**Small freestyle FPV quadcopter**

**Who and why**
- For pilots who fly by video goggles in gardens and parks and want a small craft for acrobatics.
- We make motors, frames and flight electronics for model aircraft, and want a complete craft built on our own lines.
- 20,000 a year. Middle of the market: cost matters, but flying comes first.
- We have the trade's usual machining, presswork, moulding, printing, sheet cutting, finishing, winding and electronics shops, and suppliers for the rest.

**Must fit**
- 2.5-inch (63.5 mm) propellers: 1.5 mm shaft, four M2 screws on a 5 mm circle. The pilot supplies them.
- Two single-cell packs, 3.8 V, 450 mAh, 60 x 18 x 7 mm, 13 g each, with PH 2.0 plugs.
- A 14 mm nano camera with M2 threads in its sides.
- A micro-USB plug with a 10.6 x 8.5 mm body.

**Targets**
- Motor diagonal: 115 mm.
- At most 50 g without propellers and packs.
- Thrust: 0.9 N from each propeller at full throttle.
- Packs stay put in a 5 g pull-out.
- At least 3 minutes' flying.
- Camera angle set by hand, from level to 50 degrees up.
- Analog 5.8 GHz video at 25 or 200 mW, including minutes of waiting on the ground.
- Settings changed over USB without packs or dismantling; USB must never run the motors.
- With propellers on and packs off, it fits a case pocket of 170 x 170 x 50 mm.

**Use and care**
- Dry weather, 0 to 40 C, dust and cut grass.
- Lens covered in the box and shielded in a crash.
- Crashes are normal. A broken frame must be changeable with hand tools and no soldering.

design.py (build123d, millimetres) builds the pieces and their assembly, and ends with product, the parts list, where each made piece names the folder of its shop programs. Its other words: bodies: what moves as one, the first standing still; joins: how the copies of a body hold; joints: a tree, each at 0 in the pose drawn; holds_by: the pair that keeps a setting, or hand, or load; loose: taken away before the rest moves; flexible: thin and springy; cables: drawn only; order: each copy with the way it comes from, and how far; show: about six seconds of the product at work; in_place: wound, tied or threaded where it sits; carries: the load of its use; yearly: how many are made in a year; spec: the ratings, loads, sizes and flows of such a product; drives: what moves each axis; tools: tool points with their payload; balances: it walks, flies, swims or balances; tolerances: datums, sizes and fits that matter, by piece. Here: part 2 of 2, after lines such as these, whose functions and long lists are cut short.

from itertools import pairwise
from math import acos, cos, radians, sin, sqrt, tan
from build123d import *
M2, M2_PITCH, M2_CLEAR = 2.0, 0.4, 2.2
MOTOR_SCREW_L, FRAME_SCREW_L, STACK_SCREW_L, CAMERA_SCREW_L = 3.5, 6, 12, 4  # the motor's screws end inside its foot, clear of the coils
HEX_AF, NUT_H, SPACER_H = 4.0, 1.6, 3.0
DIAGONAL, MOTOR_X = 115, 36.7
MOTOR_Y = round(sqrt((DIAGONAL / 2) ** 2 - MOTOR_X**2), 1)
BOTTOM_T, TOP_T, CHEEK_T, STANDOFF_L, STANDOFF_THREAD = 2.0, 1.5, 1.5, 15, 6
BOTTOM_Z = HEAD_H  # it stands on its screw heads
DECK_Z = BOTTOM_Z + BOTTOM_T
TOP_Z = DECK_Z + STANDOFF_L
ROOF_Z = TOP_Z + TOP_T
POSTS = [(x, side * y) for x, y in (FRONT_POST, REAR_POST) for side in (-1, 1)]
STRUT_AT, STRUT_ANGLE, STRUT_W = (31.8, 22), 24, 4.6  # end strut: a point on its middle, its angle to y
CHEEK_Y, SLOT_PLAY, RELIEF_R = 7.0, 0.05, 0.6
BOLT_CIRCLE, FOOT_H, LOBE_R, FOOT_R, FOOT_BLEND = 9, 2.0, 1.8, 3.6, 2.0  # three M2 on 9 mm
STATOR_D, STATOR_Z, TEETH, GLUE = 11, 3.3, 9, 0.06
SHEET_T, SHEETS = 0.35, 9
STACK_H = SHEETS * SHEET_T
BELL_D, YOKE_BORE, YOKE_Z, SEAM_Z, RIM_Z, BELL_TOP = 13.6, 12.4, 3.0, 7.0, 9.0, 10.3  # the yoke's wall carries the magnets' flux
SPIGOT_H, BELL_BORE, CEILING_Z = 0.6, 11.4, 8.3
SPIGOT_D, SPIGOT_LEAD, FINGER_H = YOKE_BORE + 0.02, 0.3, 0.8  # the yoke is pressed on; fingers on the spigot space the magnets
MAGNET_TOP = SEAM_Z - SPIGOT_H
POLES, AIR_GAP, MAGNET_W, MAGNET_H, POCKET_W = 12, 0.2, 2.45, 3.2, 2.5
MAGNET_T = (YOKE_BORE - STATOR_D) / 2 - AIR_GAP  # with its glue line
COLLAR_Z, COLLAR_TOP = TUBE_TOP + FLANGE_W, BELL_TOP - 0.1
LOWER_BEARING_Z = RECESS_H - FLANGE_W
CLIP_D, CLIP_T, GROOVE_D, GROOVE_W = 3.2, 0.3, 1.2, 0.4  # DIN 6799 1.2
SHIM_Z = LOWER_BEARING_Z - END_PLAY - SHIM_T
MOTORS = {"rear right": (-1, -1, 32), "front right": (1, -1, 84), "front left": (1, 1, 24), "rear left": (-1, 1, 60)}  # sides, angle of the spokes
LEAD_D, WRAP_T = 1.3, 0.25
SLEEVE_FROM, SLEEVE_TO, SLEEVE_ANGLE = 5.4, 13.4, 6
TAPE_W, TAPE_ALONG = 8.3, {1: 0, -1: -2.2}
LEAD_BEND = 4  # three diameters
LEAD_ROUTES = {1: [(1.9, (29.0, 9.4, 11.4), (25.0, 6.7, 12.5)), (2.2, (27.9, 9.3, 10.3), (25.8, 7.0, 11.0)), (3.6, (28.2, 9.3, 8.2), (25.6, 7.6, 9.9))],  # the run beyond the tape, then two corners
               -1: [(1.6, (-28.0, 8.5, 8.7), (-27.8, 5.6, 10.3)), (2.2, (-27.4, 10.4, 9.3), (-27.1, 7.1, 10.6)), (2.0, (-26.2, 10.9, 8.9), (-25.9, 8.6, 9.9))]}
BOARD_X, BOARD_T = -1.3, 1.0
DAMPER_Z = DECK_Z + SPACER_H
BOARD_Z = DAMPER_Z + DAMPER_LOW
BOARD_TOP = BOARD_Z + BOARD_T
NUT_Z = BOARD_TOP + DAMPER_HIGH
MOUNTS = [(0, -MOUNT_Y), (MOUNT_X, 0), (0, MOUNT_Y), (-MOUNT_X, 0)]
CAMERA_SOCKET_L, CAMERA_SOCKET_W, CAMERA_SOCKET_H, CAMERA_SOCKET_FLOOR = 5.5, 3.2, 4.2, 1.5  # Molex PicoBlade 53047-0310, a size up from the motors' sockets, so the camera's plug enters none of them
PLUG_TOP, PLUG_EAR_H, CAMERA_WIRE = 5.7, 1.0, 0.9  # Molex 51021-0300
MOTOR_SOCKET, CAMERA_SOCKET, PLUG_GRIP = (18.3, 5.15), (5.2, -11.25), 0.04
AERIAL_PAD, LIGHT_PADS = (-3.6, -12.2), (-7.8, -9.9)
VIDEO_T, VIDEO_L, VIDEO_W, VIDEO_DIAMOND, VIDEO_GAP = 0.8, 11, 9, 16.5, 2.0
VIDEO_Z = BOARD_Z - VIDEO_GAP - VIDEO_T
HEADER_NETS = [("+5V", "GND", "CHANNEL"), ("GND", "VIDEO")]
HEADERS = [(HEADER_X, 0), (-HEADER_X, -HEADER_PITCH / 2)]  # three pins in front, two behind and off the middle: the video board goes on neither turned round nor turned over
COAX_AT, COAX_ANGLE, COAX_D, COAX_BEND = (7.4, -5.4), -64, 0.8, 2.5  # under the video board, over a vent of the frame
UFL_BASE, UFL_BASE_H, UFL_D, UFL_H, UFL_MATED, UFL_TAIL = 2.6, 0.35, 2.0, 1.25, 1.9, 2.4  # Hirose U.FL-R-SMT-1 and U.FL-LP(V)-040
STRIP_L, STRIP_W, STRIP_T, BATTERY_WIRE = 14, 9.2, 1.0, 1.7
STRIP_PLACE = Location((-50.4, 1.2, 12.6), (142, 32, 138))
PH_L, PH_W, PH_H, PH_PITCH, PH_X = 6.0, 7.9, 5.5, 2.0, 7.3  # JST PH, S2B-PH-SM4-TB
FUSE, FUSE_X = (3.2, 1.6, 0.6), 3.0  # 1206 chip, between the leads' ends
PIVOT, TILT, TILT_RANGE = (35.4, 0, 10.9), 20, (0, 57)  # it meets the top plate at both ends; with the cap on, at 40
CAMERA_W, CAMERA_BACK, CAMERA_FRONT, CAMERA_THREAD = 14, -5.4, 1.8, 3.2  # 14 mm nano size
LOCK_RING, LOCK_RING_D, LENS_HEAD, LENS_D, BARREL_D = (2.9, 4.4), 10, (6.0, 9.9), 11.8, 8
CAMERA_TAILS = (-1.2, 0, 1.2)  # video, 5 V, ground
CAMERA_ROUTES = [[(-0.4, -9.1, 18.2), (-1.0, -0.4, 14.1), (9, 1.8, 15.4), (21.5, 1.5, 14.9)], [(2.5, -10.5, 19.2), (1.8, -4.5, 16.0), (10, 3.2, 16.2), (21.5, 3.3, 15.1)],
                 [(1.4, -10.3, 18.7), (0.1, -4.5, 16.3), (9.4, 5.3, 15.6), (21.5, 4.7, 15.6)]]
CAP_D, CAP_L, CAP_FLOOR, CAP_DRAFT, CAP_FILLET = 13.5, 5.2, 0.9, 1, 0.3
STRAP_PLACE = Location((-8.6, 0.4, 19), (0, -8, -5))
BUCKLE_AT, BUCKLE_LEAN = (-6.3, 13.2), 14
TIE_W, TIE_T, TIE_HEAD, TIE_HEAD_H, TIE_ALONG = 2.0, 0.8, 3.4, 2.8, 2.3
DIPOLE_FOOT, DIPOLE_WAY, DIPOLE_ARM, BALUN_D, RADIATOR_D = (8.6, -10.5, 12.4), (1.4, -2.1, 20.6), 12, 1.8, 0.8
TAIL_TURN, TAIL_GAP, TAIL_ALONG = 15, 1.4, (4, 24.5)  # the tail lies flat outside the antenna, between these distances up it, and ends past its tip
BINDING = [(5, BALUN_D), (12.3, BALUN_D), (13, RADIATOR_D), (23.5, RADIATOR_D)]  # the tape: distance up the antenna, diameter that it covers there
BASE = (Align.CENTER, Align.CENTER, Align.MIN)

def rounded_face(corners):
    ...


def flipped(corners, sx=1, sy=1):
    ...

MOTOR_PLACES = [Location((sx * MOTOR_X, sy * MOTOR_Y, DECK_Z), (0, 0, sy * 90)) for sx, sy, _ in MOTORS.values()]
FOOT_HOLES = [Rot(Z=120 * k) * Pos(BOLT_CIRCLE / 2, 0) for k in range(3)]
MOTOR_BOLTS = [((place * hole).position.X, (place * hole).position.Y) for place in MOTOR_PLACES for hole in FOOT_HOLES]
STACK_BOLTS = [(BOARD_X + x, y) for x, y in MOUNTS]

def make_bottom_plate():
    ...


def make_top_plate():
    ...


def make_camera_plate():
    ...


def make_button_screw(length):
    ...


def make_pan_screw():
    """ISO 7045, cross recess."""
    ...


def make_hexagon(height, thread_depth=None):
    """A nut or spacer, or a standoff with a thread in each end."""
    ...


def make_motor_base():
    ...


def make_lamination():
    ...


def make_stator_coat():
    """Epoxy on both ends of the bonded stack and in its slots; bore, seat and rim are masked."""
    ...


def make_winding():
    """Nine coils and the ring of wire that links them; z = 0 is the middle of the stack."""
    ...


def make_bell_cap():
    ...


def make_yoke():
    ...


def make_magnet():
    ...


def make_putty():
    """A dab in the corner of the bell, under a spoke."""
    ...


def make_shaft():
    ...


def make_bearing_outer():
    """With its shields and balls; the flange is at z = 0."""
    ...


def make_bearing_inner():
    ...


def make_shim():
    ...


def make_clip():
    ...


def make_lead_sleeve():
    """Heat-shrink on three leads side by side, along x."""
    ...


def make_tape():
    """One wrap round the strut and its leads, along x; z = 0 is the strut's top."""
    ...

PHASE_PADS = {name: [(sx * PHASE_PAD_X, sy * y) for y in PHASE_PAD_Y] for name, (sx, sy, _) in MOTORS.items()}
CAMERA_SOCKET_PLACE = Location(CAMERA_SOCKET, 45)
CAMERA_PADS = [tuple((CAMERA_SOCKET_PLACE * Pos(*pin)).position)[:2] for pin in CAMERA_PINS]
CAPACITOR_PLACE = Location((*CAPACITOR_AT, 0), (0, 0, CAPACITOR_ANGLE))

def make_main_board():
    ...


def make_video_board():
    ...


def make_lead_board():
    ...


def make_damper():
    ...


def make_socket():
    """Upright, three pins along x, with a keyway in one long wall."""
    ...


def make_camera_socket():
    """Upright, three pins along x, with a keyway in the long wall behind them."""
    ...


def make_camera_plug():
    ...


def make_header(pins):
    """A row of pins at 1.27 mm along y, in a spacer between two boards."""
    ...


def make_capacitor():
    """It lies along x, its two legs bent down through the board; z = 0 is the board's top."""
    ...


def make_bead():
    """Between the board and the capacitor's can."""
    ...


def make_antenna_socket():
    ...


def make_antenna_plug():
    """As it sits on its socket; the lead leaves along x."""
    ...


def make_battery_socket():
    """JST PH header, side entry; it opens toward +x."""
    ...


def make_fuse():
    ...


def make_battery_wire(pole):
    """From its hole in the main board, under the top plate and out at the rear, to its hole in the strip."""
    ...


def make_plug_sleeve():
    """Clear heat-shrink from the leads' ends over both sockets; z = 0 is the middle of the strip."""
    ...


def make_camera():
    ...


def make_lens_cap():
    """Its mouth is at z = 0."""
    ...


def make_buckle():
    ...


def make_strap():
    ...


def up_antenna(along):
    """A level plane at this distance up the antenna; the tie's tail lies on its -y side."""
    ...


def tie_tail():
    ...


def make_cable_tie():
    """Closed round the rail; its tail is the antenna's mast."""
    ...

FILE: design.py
def make_dipole():
    """A quarter-wave sleeve and a quarter-wave radiator on the end of the coaxial lead."""
    with BuildPart() as dipole:
        with Locations(Plane(DIPOLE_FOOT, z_dir=DIPOLE_WAY)):
            Cylinder(BALUN_D / 2, DIPOLE_ARM, align=BASE)
            Cylinder(RADIATOR_D / 2, 2 * DIPOLE_ARM, align=BASE)
    return dipole.part


def make_antenna_tape():
    """Wound round the antenna and the tie's tail together."""
    half, back = BALUN_D / 2 + WRAP_T, TAIL_GAP + TIE_T / 2 + WRAP_T
    with BuildPart() as tape:
        for along, d in BINDING:
            side = [(half, -back, WRAP_T), (half, d / 2 + WRAP_T, half - 0.05)]
            with BuildSketch(up_antenna(along)):
                add(rounded_face(side + flipped(side, sx=-1)))
        loft(ruled=True)
        add([make_dipole(), tie_tail()], mode=Mode.SUBTRACT)
    return tape.part


# ================================================================ places
UPSIDE_DOWN = Rot(X=180)
ROTOR_PLACES = [Location((sx * MOTOR_X, sy * MOTOR_Y, DECK_Z), (0, 0, angle)) for sx, sy, angle in MOTORS.values()]
SLEEVE_PLACES = [Location((sx * MOTOR_X, sy * MOTOR_Y, DECK_Z + LEAD_D / 2 + WRAP_T + 0.05), (0, 0, -sy * (90 + sx * SLEEVE_ANGLE))) * Pos(X=SLEEVE_FROM) for sx, sy, _ in MOTORS.values()]
TAPE_PLACES = [Location((sx * STRUT_AT[0], sy * STRUT_AT[1], DECK_Z), (0, 0, -sy * (90 + sx * STRUT_ANGLE))) * Pos(X=-TAPE_ALONG[sx]) for sx, sy, _ in MOTORS.values()]
BOARD_PLACE, ON_BOARD = Pos(BOARD_X, 0, BOARD_Z), Pos(BOARD_X, 0, BOARD_TOP)
SOCKET_PLACES = [Location((sx * MOTOR_SOCKET[0], sy * MOTOR_SOCKET[1]), sx * 90) for sx, sy, _ in MOTORS.values()]
COAX_SEAT = Pos(BOARD_X + COAX_AT[0], COAX_AT[1], VIDEO_Z) * UPSIDE_DOWN
COAX_PLUG = COAX_SEAT * Rot(Z=-COAX_ANGLE)
CAMERA_PLACE = Location(PIVOT, (0, -TILT, 0))
STRIP_FACES = [STRIP_PLACE * turn * Pos(Z=STRIP_T / 2) for turn in (Rot(), UPSIDE_DOWN)]

if __name__ == "__main__":
    base, lamination, winding, cap, yoke, magnet, shaft = make_motor_base(), make_lamination(), make_winding(), make_bell_cap(), make_yoke(), make_magnet(), make_shaft()
    outer, inner, shim, clip, sleeve, tape = make_bearing_outer(), make_bearing_inner(), make_shim(), make_clip(), make_lead_sleeve(), make_tape()
    coat, putty = make_stator_coat(), make_putty()
    motor_screw, frame_screw, stack_screw, pan_screw = make_button_screw(MOTOR_SCREW_L), make_button_screw(FRAME_SCREW_L), make_button_screw(STACK_SCREW_L), make_pan_screw()
    standoff, spacer, nut, damper = make_hexagon(STANDOFF_L, STANDOFF_THREAD), make_hexagon(SPACER_H), make_hexagon(NUT_H), make_damper()
    cheek, socket, battery_socket = make_camera_plate(), make_socket(), make_battery_socket()
    bearing_seats = [Pos(Z=LOWER_BEARING_Z), Pos(Z=COLLAR_Z) * UPSIDE_DOWN]
    pockets = [Location((0, 0, MAGNET_TOP - MAGNET_H), (0, 0, k * 360 / POLES)) for k in range(POLES)]
    assembly = Compound(children=[
        Location((0, 0, BOTTOM_Z)) * make_bottom_plate(),  # Bottom plate-1
        Location((0, 0, TOP_Z)) * make_top_plate(),  # Top plate-1
        *[Location((0, y, 0), (90, 0, 0)) * cheek for y in (-CHEEK_Y, CHEEK_Y + CHEEK_T)],  # Camera plate
        *[Location((*p, DECK_Z)) * standoff for p in POSTS],  # Standoff
        *[Location((*p, BOTTOM_Z)) * UPSIDE_DOWN * frame_screw for p in POSTS],  # Frame screw
        *[Location((*p, ROOF_Z)) * frame_screw for p in POSTS],  # Frame screw
        *[place * base for place in MOTOR_PLACES],  # Motor base
        *[place * Pos(Z=STATOR_Z + k * SHEET_T) * lamination for place in MOTOR_PLACES for k in range(SHEETS)],  # Stator lamination
        *[place * Pos(Z=STATOR_Z) * coat for place in MOTOR_PLACES],  # Stator coating
        *[place * Pos(Z=STATOR_Z + STACK_H / 2) * winding for place in MOTOR_PLACES],  # Stator winding
        *[place * seat * outer for place in MOTOR_PLACES for seat in bearing_seats],  # Bearing outer ring
        *[place * seat * inner for place in ROTOR_PLACES for seat in bearing_seats],  # Bearing inner ring
        *[place * shaft for place in ROTOR_PLACES],  # Motor shaft
        *[place * cap for place in ROTOR_PLACES],  # Bell cap
        *[place * Pos(Z=YOKE_Z) * yoke for place in ROTOR_PLACES],  # Rotor yoke
        *[place * pocket * magnet for place in ROTOR_PLACES for pocket in pockets[::2]],  # Rotor magnet
        *[place * pocket * magnet for place in ROTOR_PLACES for pocket in pockets[1::2]],  # Reversed rotor magnet
        *[place * Rot(Z=angle) * putty for place in ROTOR_PLACES for angle in (0, 180)],  # Balancing putty
        *[place * Pos(Z=SHIM_Z) * shim for place in ROTOR_PLACES],  # Shaft shim
        *[place * Pos(Z=SHIM_Z - GROOVE_W) * clip for place in ROTOR_PLACES],  # Shaft clip
        *[Location((*p, BOTTOM_Z)) * UPSIDE_DOWN * motor_screw for p in MOTOR_BOLTS],  # Motor screw with thread lock
        *[place * sleeve for place in SLEEVE_PLACES],  # Lead sleeve
        *[place * tape for place in TAPE_PLACES],  # Lead tape
        *[Location((*p, BOTTOM_Z)) * UPSIDE_DOWN * stack_screw for p in STACK_BOLTS],  # Stack screw
        *[Location((*p, DECK_Z)) * spacer for p in STACK_BOLTS],  # Stack spacer
        *[Location((*p, DAMPER_Z)) * damper for p in STACK_BOLTS],  # Damper
        *[Location((*p, NUT_Z), (0, 0, 45)) * nut for p in STACK_BOLTS],  # Stack nut
        BOARD_PLACE * make_main_board(),  # Main board-1
        Location((BOARD_X, 0, VIDEO_Z)) * make_video_board(),  # Video board-1
        BOARD_PLACE * Pos(*HEADERS[0], -VIDEO_GAP) * make_header(len(HEADER_NETS[0])),  # Pin header-1
        BOARD_PLACE * Pos(*HEADERS[1], -VIDEO_GAP) * make_header(len(HEADER_NETS[1])),  # Video pin header-1
        *[ON_BOARD * place * socket for place in SOCKET_PLACES],  # Board socket
        ON_BOARD * CAMERA_SOCKET_PLACE * make_camera_socket(),  # Camera socket-1
        ON_BOARD * CAMERA_SOCKET_PLACE * Pos(Z=CAMERA_SOCKET_FLOOR) * make_camera_plug(),  # Camera plug-1
        ON_BOARD * CAPACITOR_PLACE * make_capacitor(),  # Capacitor-1
        ON_BOARD * CAPACITOR_PLACE * make_bead(),  # Capacitor adhesive-1
        COAX_SEAT * make_antenna_socket(),  # Antenna socket-1
        COAX_PLUG * make_antenna_plug(),  # Antenna plug-1
        STRIP_PLACE * Pos(Z=-STRIP_T / 2) * make_lead_board(),  # Battery lead board-1
        *[face * Pos(X=PH_X) * battery_socket for face in STRIP_FACES],  # Battery socket
        STRIP_FACES[0] * Pos(X=FUSE_X) * make_fuse(),  # Battery fuse-1
        Location() * make_battery_wire(0),  # Red battery wire-1
        Location() * make_battery_wire(1),  # Black battery wire-1
        STRIP_PLACE * make_plug_sleeve(),  # Battery plug sleeve-1
        CAMERA_PLACE * make_camera(),  # Camera-1
        CAMERA_PLACE * Location((LENS_HEAD[1] + CAP_FLOOR - CAP_L, 0, 0), (0, 90, 0)) * make_lens_cap(),  # Lens cap-1
        *[CAMERA_PLACE * Location((0, side * (CHEEK_Y + CHEEK_T), 0), (-side * 90, 0, 0)) * pan_screw for side in (-1, 1)],  # Camera screw
        STRAP_PLACE * make_strap(),  # Battery strap-1
        STRAP_PLACE * Location((0, *BUCKLE_AT), (90 - BUCKLE_LEAN, 0, 0)) * make_buckle(),  # Buckle-1
        Location() * make_cable_tie(),  # Cable tie-1
        Location() * make_dipole(),  # Video antenna-1
        Location() * make_antenna_tape(),  # Antenna tape-1
    ])


# ================================================================ product
def copies(piece, first, count=1):
    return [f"{piece}-{first + k}" for k in range(count)]


def of_motor(n, piece, count=1):
    """The copies of a piece that belong to motor n (0 to 3)."""
    return copies(piece, n * count + 1, count)


def thread(male, start, end):
    return {"male": male, "d": M2, "pitch": M2_PITCH, "from": list(start), "to": list(end)}


def screw(length):
    return {"bought": f"button head socket screw M2x{length}, 10.9", "material": "steel", "finish": "blackened steel", "threads": [thread(True, (0, 0, 0), (0, 0, -length))]}


def nylon(name, *spans):
    return {"bought": name, "material": "PA6", "finish": "black plastic", "threads": [thread(False, (0, 0, a), (0, 0, b)) for a, b in spans]}


def cable(d, finish, *stations):
    """stations: (point, direction), on the frame unless a body is named first."""
    return {"d": d, "finish": finish, "through": [[s[0] if len(s) == 3 else "frame", list(Vector(s[-2])), list(Vector(s[-1]).normalized())] for s in stations]}


def station(place, *point):
    return (place * Pos(*point)).position, place.x_axis.direction


def bends(before, points, after):
    """Stations through points, each heading from the one before to the one after."""
    way = [Vector(p) for p in (before, *points, after)]
    return [(b, (b - a).normalized() + (c - b).normalized()) for a, b, c in zip(way, way[1:], way[2:])]


def round_corners(radius, *points):
    """Stations along straights and arcs, after the first point."""
    edges = FilletPolyline(*points, radius=radius).wire().order_edges()
    return [(edge @ t, edge % t) for edge in edges for t in ((1,) if edge.geom_type == GeomType.LINE else (0.25, 0.5, 0.75, 1))]


def motor_lead(n, k):
    """From the winding through sleeve and tape, past the standoff and down onto its pad."""
    name, (sx, sy, _) = list(MOTORS.items())[n]
    across, pad = -sx * sy * (k - 1) * LEAD_D, (ON_BOARD * Pos(*PHASE_PADS[name][k], LEAD_D / 3)).position
    strut = [station(SLEEVE_PLACES[n], along, across, 0) for along in (-1.2, SLEEVE_TO - SLEEVE_FROM)] + [station(TAPE_PLACES[n], end * TAPE_W / 2, across, LEAD_D / 2 + 0.02) for end in (-1, 1)]
    (start, heading), (run, *corners) = strut[-1], LEAD_ROUTES[sx][k]
    return cable(LEAD_D, "black rubber", *strut, *round_corners(LEAD_BEND, start, start + heading * run, *[(x, sy * y, z) for x, y, z in corners], pad))


def coaxial_lead():
    """From its plug under the video board, out and up into the dipole."""
    tail = station(COAX_PLUG, UFL_TAIL, 0, UFL_MATED - COAX_D / 2 - 0.2)
    return cable(COAX_D, "black rubber", tail, *round_corners(COAX_BEND, tail[0], (*DIPOLE_FOOT[:2], tail[0].Z), DIPOLE_FOOT))


def camera_wire(k, finish):
    plug = (ON_BOARD * Pos(*CAMERA_PADS[k], PLUG_TOP - PLUG_EAR_H)).position
    back = station(CAMERA_PLACE, CAMERA_BACK, CAMERA_TAILS[k], 3)
    return cable(CAMERA_WIRE, finish, (plug, UP), (plug + (0, 0, PLUG_EAR_H), UP), *bends(plug + (0, 0, PLUG_EAR_H), CAMERA_ROUTES[k], back[0]), ("camera", *back))


def motor_steps(n):
    one = lambda piece: of_motor(n, piece)
    lower, upper = zip(of_motor(n, "Bearing outer ring", 2), of_motor(n, "Bearing inner ring", 2))
    mouth = ROTOR_PLACES[n].x_axis.direction
    sheets = of_motor(n, "Stator lamination", SHEETS)
    return [{"group": f"rotor {n + 1}", "steps": [{"put": one("Bell cap")}, put(one("Motor shaft"), DOWN, 8), put(one("Rotor yoke"), DOWN, 6), *[put(of_motor(n, piece, POLES // 2), DOWN, 6) for piece in MAGNETS],
                                                  {"put": of_motor(n, "Balancing putty", 2), "in_place": "poured"}]},  # on the balancing machine
            {"group": f"stator {n + 1}", "steps": [{"put": sheets[:1]}, *[put([sheet], UP, 5) for sheet in sheets[1:]],  # stacked and bonded on a keyed mandrel
                                                   {"put": one("Stator coating"), "in_place": "poured"}, {"put": one("Stator winding"), "in_place": "wound"}]},
            {"group": f"motor {n + 1}", "steps": [{"put": one("Motor base")}, put([f"@stator {n + 1}"], UP, 6), put(lower, DOWN, 4), put(upper, UP, 4), put([f"@rotor {n + 1}"], UP, 12),
                                                  put(one("Shaft shim"), DOWN, 3), put(one("Shaft clip"), -mouth, 8)]}]


def put(names, way, travel):
    return {"put": list(names), "from": list(way), "travel": travel}


UP, DOWN = (0, 0, 1), (0, 0, -1)
CARBON = {"material": "phenolic laminate", "finish": "#26272a plastic"}
MAGNETS = {"Rotor magnet": "north", "Reversed rotor magnet": "south"}  # the pole that faces the stator
BEARING = {"bought": "flanged ball bearing F681XZZ 1.5x4x2", "material": "steel", "finish": "steel"}
SHRINK = {"material": "rubber", "finish": "black rubber", "flexible": True}
WIRE = {"bought": "stranded copper wire 20 AWG in silicone, 70 mm", "material": "silicone", "flexible": True, "grams": 0.55}
BATTERY_WIRES = ["Red battery wire-1", "Black battery wire-1"]
HEADER_COPIES = ["Pin header-1", "Video pin header-1"]
WHITE = {"material": "PA6", "finish": "#f1ead6 plastic"}
SPIN = {name: sx * sy for name, (sx, sy, _) in MOTORS.items()}  # diagonal rotors turn alike
KV, VOLTS, AMPS = 7000, 7.6, 5  # rpm a volt; two cells; each motor's peak
THRUST, PACKS_KG, PULL_OUT = 0.9, 0.026, 5  # newtons a rotor at full throttle; two packs; g at the bottom of a dive
CAP_OFF = 20
PEAK_TORQUE = round(9.55 / KV * AMPS, 4)
STRIP_NORMAL, STRIP_AXIS = STRIP_PLACE.z_axis.direction, STRIP_PLACE.x_axis.direction

product = {
    "name": "Freestyle FPV quadcopter, 115 mm",
    "yearly": 20000,
    "balances": True,
    "pieces": {
        "Bottom plate": {"folder": "bottom_plate", **CARBON},
        "Top plate": {"folder": "top_plate", **CARBON},
        "Camera plate": {"folder": "camera_plate", **CARBON, "finish": "#e6eef4 paint"},
        "Motor base": {"folder": "motor_base", "material": "aluminium 6061-T6", "finish": "black anodised", "threads": [thread(False, hole.position, hole.position + (0, 0, FOOT_H)) for hole in FOOT_HOLES]},
        "Stator lamination": {"folder": "stator_lamination", "material": "electrical steel M270-35A", "finish": "steel"},
        "Bell cap": {"folder": "bell_cap", "material": "aluminium 6061-T6", "finish": "black anodised"},
        "Rotor yoke": {"folder": "rotor_yoke", "material": "free-cutting steel 11SMnPb30", "finish": "blackened steel"},
        "Motor shaft": {"folder": "motor_shaft", "material": "stainless steel 420", "finish": "stainless steel"},
        "Damper": {"folder": "damper", "material": "silicone", "finish": "black rubber"},
        "Lens cap": {"folder": "lens_cap", "material": "LDPE", "finish": "#2b2b2d plastic", "flexible": True},
        "Buckle": {"folder": "buckle", "material": "PA6", "finish": "#2b2b2d plastic"},
        "Battery strap": {"folder": "battery_strap", "material": "fabric", "finish": "black fabric", "flexible": True},
        "Main board": {"folder": "main_board", "material": "FR4", "finish": "black plastic"},
        "Video board": {"folder": "video_board", "material": "FR4", "finish": "black plastic"},
        "Battery lead board": {"folder": "battery_lead_board", "material": "FR4", "finish": "white plastic"},
        "Stator winding": {"bought": "enamelled copper wire 0.2 mm, nine coils of 16 turns in delta, 7000 rpm/V", "material": "copper", "finish": "copper", "grams": 0.5},
        "Stator coating": {"bought": "insulating epoxy resin, coated 0.1 thick", "material": "resin", "finish": "#4d6a3c plastic"},
        **{piece: {"bought": f"neodymium arc magnet N48H {MAGNET_W} x {MAGNET_H} x {MAGNET_T:.1f}, {pole} pole inward", "material": "steel", "finish": "nickel"} for piece, pole in MAGNETS.items()},
        "Balancing putty": {"bought": "balancing putty, filled epoxy resin", "material": "resin", "finish": "#2f5fa8 plastic"},
        "Bearing outer ring": BEARING,
        "Bearing inner ring": BEARING,
        "Shaft shim": {"bought": "brass shim washer 1.55 x 2.4 x 0.2", "material": "brass", "finish": "brass"},
        "Shaft clip": {"bought": "E-clip DIN 6799 1.2", "material": "spring steel", "finish": "blackened steel", "flexible": True},
        "Motor screw with thread lock": screw(MOTOR_SCREW_L),
        "Frame screw": screw(FRAME_SCREW_L),
        "Stack screw": screw(STACK_SCREW_L),

        "Camera screw": {**screw(CAMERA_SCREW_L), "bought": "pan head screw M2x4, cross recess, with a nylon patch"},
        "Standoff": nylon("nylon hexagon standoff M2 x 15", (0, STANDOFF_THREAD), (STANDOFF_L, STANDOFF_L - STANDOFF_THREAD)),
        "Stack spacer": nylon("nylon hexagon spacer nut M2 x 3", (0, SPACER_H)),
        "Stack nut": nylon("nylon nut M2", (0, NUT_H)),
        "Lead sleeve": {"bought": "heat-shrink sleeve 3 mm", **SHRINK},
        "Lead tape": {"bought": "acetate cloth tape 8 mm", "material": "fabric", "finish": "black fabric", "flexible": True},
        "Pin header": {"bought": "pin header 1.27 mm, 3 pins", "material": "brass", "finish": "black plastic", "grams": 0.05},  # three separate pins in a nylon spacer
        "Video pin header": {"bought": "pin header 1.27 mm, 2 pins", "material": "brass", "finish": "black plastic", "grams": 0.03},  # likewise two
        "Board socket": {"bought": "JST SH socket BM03B-SRSS-TB, 3 pins", **WHITE},  # for the motors; they stay empty
        "Camera socket": {"bought": "Molex PicoBlade socket 53047-0310, 1.25 mm, 3 pins", **WHITE},
        "Camera plug": {"bought": "Molex PicoBlade plug 51021-0300, 1.25 mm, 3 pins", "material": "PA6", "finish": "white plastic"},
        "Capacitor": {"bought": "electrolytic capacitor 100 uF 16 V, 5 x 11", "material": "aluminium", "finish": "black plastic", "grams": 0.45},
        "Capacitor adhesive": {"bought": "neutral-cure silicone adhesive", "material": "silicone", "finish": "black rubber"},
        "Antenna socket": {"bought": "coaxial socket U.FL-R-SMT-1", "material": "brass", "finish": "brass"},
        "Antenna plug": {"bought": "coaxial plug U.FL-LP(V)-040, crimped on the antenna's lead", "material": "brass", "finish": "brass"},
        "Battery socket": {"bought": "JST PH socket S2B-PH-SM4, 2 pins", **WHITE},
        "Battery fuse": {"bought": "chip fuse 1206, 20 A", "material": "FR4", "finish": "white plastic"},
        "Red battery wire": {**WIRE, "finish": "#e5261f rubber"},
        "Black battery wire": {**WIRE, "finish": "black rubber"},
        "Battery plug sleeve": {"bought": "clear heat-shrink sleeve 16 mm, 4:1", **SHRINK, "finish": "clear"},
        "Camera": {"bought": "nano FPV camera 14 mm, 700 lines, 2.1 mm lens, 5 V 0.6 W", "material": "ABS", "finish": "black plastic", "grams": 3.2,
                   "threads": [thread(False, (0, side * CAMERA_W / 2, 0), (0, side * (CAMERA_W / 2 - CAMERA_THREAD), 0)) for side in (-1, 1)]},
        "Cable tie": {"bought": "nylon cable tie 2 mm", "material": "PA6", "finish": "black plastic", "flexible": True},
        "Video antenna": {"bought": "5.8 GHz sleeve dipole antenna", "material": "brass", "finish": "brass", "grams": 0.3},
        "Antenna tape": {"bought": "acetate cloth tape 8 mm", "material": "fabric", "finish": "black fabric", "flexible": True},
    },
    "bodies": {
        "frame": ["Bottom plate-1"],
        **{f"{name} rotor": [c for piece, count in (("Bell cap", 1), ("Rotor yoke", 1), ("Motor shaft", 1), *[(magnet, POLES // 2) for magnet in MAGNETS], ("Balancing putty", 2),
                                                    ("Bearing inner ring", 2), ("Shaft shim", 1), ("Shaft clip", 1)) for c in of_motor(n, piece, count)] for n, name in enumerate(MOTORS)},
        "camera": ["Camera-1", *copies("Camera screw", 1, 2)],
        "lens cap": ["Lens cap-1"],
    },
    "joins": [
        *[[c, of_motor(n, other)[0], how] for n in range(4) for piece, count, other, how in (
            ("Stator lamination", SHEETS, "Motor base", "glue"), ("Bearing outer ring", 2, "Motor base", "press"), ("Motor shaft", 1, "Bell cap", "press"), ("Rotor yoke", 1, "Bell cap", "press"),
            *[(magnet, POLES // 2, seat, "glue") for magnet in MAGNETS for seat in ("Rotor yoke", "Bell cap")], ("Balancing putty", 2, "Bell cap", "glue"), ("Stator lamination", SHEETS, "Stator coating", "glue"),
            ("Stator winding", 1, "Stator coating", "tie"), ("Shaft clip", 1, "Motor shaft", "snap")) for c in of_motor(n, piece, count)],
        *[[*pair, "glue"] for n in range(4) for pair in pairwise(of_motor(n, "Stator lamination", SHEETS))],
        *[[c, "Bottom plate-1", "glue"] for c in copies("Lead tape", 1, 4)],  # the tape's own adhesive
        *[[c, "Main board-1", "solder"] for c in [*copies("Board socket", 1, 4), "Camera socket-1", *HEADER_COPIES, "Capacitor-1"]],
        *[["Capacitor adhesive-1", c, "glue"] for c in ("Capacitor-1", "Main board-1")],
        *[[c, "Video board-1", "solder"] for c in [*HEADER_COPIES, "Antenna socket-1"]],
        *[[c, "Battery lead board-1", "solder"] for c in [*copies("Battery socket", 1, 2), "Battery fuse-1"]],
        ["Camera plug-1", "Camera socket-1", "press"],  # held by its contacts' springs, and pulled by hand
        ["Antenna plug-1", "Antenna socket-1", "press"],  # likewise
        ["Battery strap-1", "Buckle-1", "sew"],
        *[[wire, board, "solder"] for wire in BATTERY_WIRES for board in ("Main board-1", "Battery lead board-1")],
        ["Battery strap-1", "Top plate-1", "tie"],  # a loose loop, closed on itself by hook and loop
        ["Cable tie-1", "Bottom plate-1", "tie"],
        ["Antenna tape-1", "Cable tie-1", "glue"],
        ["Antenna tape-1", "Video antenna-1", "glue"],
    ],
    "joints": [
        *[{"name": f"{name} rotor", "type": "hinge", "on": "frame", "moves": f"{name} rotor", "at": [sx * MOTOR_X, sy * MOTOR_Y, DECK_Z + STATOR_Z], "axis": [0, 0, 1]} for name, (sx, sy, _) in MOTORS.items()],
        {"name": "camera tilt", "type": "hinge", "on": "frame", "moves": "camera", "at": list(PIVOT), "axis": [0, -1, 0], "range": [a - TILT for a in TILT_RANGE], "holds_by": ["Camera screw-1", "Camera plate-1"]},
        {"name": "lens cap", "type": "slide", "on": "camera", "moves": "lens cap", "at": list((CAMERA_PLACE * Pos(X=LENS_HEAD[1])).position), "axis": list(CAMERA_PLACE.x_axis.direction),
         "range": [0, CAP_OFF], "loose": True, "holds_by": ["Lens cap-1", "Camera-1"]},  # pulled off before a flight
    ],
    "drives": [{"joint": f"{name} rotor", "by": of_motor(n, "Stator winding") + of_motor(n, "Rotor yoke"), "rated": 0.005, "peak": PEAK_TORQUE, "speed": KV * VOLTS * 6} for n, name in enumerate(MOTORS)],
    "tools": [{"on": "Top plate-1", "at": [0, 0, ROOF_Z], "payload_kg": PACKS_KG}],  # two packs under the strap
    "carries": [{"on": ["Top plate-1"], "newtons": round(PACKS_KG * 9.81 * PULL_OUT, 1)}],
    "tolerances": {"Motor base": {"features": [{"at": [0, 0, STATOR_Z], "size": "H6"}]},  # the bearings' reamed seat
                   "Bell cap": {"features": [{"at": [SPIGOT_D / 2, 0, SEAM_Z - SPIGOT_H / 2], "size": "js6"}]},  # the yoke's press fit
                   "Rotor yoke": {"features": [{"at": [YOKE_BORE / 2, 0, (SEAM_Z - YOKE_Z) / 2], "size": "JS6"}]}},
    # Battery rail: two 450 mAh cells in series on the PH sockets, 7.6 V (8.7 full), 20 A at the peak; red and black leads to the main board.
    # A 20 A fuse sits in the link between the packs. There is no switch: pulling either pack opens the circuit.
    # The main board measures the packs' current and eases the throttle before the PH plugs overheat.
    # 5 V rail: step-down converter on the main board, 2 A; camera (0.12 A) by the three-wire plug, video board (0.7 A at 200 mW) by the three-pin header, 3.3 V rail (0.15 A).
    # 3.3 V rail: regulator on the main board, 0.5 A; processor, gyro, overlay chip, receiver and the four motor processors.
    # The regulator is fed through two diodes, from the 5 V rail or from USB: USB gives 0.15 A, and reaches neither the 5 V rail nor the motors.
    # Each motor: its own 5 A six-transistor bridge on the main board, three black leads; no encoder, brake or stop button (the radio disarms).
    # A transistor conducts for a third of each turn, 2.9 A rms at the peak; the motor's processor limits the duty at low speed and cuts a stalled motor.
    # Video: camera, yellow wire, overlay chip, two-pin header, video board, U.FL plug, coaxial lead, dipole. Control: grey aerial wire, receiver.
    # A thermistor beside the video amplifier goes to the video board's processor, which turns the amplifier down from 95 C, as on the ground in still air.
    "cables": [
        *[motor_lead(n, k) for n in range(4) for k in range(3)],
        *[camera_wire(k, finish) for k, finish in enumerate(("#d9b41e rubber", "#d8262b rubber", "black rubber"))],
        cable(1.0, "#7d8485 rubber", ((BOARD_X + AERIAL_PAD[0], AERIAL_PAD[1], BOARD_TOP + 0.5), (-1, -0.6, 0.1)), ((-14.2, -12.9, 7.8), (-1, 0.15, -0.4)), ((-26.3, -6.0, 3.9), (-1, 0.9, -0.1)), ((-30, -1.6, 3.8), (-1, 1.2, 0))),
        coaxial_lead(),
    ],
    "order": [
        *[step for n in range(4) for step in motor_steps(n)],
        {"group": "battery plug", "steps": [
            {"put": ["Battery lead board-1"]}, put(["Battery socket-1", "Battery fuse-1"], STRIP_NORMAL, 6), put(["Battery socket-2"], -STRIP_NORMAL, 6)]},
        {"group": "boards", "steps": [
            {"put": ["Main board-1"]}, put([*copies("Board socket", 1, 4), "Camera socket-1"], UP, 6),
            put(["Capacitor-1"], UP, 8), {"put": ["Capacitor adhesive-1"], "in_place": "poured"}, put(HEADER_COPIES, DOWN, 6),
            *[put([f"Damper-{k + 1}"], Vector(*mount).normalized(), 8) for k, mount in enumerate(MOUNTS)],
            *[{"put": [wire], "in_place": "threaded"} for wire in BATTERY_WIRES], put(["@battery plug"], -STRIP_NORMAL, 6), put(["Battery plug sleeve-1"], STRIP_AXIS, 20),
            put(["Video board-1"], DOWN, 6), put(["Antenna socket-1"], DOWN, 4)]},
        {"group": "camera", "steps": [
            {"put": ["Camera-1"]}, *[put([f"{piece}-{k + 1}"], (0, side, 0), 6) for piece in ("Camera plate", "Camera screw") for k, side in enumerate((-1, 1))]]},
        {"put": ["Bottom plate-1"]},
        *[put([f"@motor {n + 1}"], UP, 6) for n in range(4)],
        put(copies("Motor screw with thread lock", 1, 12), DOWN, 6),
        *[put([f"Lead sleeve-{n + 1}"], SLEEVE_PLACES[n].x_axis.direction, 6) for n in range(4)],
        put(copies("Stack screw", 1, 4), DOWN, 14), put(copies("Stack spacer", 1, 4), UP, 12),
        put(["@boards"], UP, 14), put(copies("Stack nut", 1, 4), UP, 5),
        {"put": copies("Lead tape", 1, 4), "in_place": "wound"},
        put(copies("Standoff", 1, 4), UP, 10), put(copies("Frame screw", 1, 4), DOWN, 8),
        {"put": ["@camera"], "path": [[0, 0, BOTTOM_T + 0.2], [20, 0, 0]]},  # from the front, with the motor leads in the open backs of its plates, then down into the slots
        put(["Camera plug-1"], UP, 6),
        put(["Top plate-1"], UP, 8), put(copies("Frame screw", 5, 4), UP, 8),
        put(["Buckle-1"], UP, 10), {"put": ["Battery strap-1"], "in_place": "threaded"},
        {"put": ["Cable tie-1"], "in_place": "tied"}, put(["Video antenna-1"], UP, 10), put(["Antenna plug-1"], DOWN, 8), {"put": ["Antenna tape-1"], "in_place": "wound"},
        put(["Lens cap-1"], CAMERA_PLACE.x_axis.direction, 10),
    ],
    "show": [
        {"move": {"lens cap": CAP_OFF}, "seconds": 0.6},
        {"move": {"camera tilt": -TILT}, "seconds": 0.6},
        {"move": {"camera tilt": TILT_RANGE[1] - TILT}, "seconds": 0.9},
        {"move": {f"{name} rotor": 720 * way for name, way in SPIN.items()}, "seconds": 1.4},
        {"move": {f"{name} rotor": 3600 * way for name, way in SPIN.items()}, "seconds": 2.7, "steady": True},
    ],
    "spec": {"grams": 45, "volts": VOLTS,
             "loads": [{"on": cap, "newtons": THRUST, "way": list(UP)} for cap in copies("Bell cap", 1, 4)]},
}
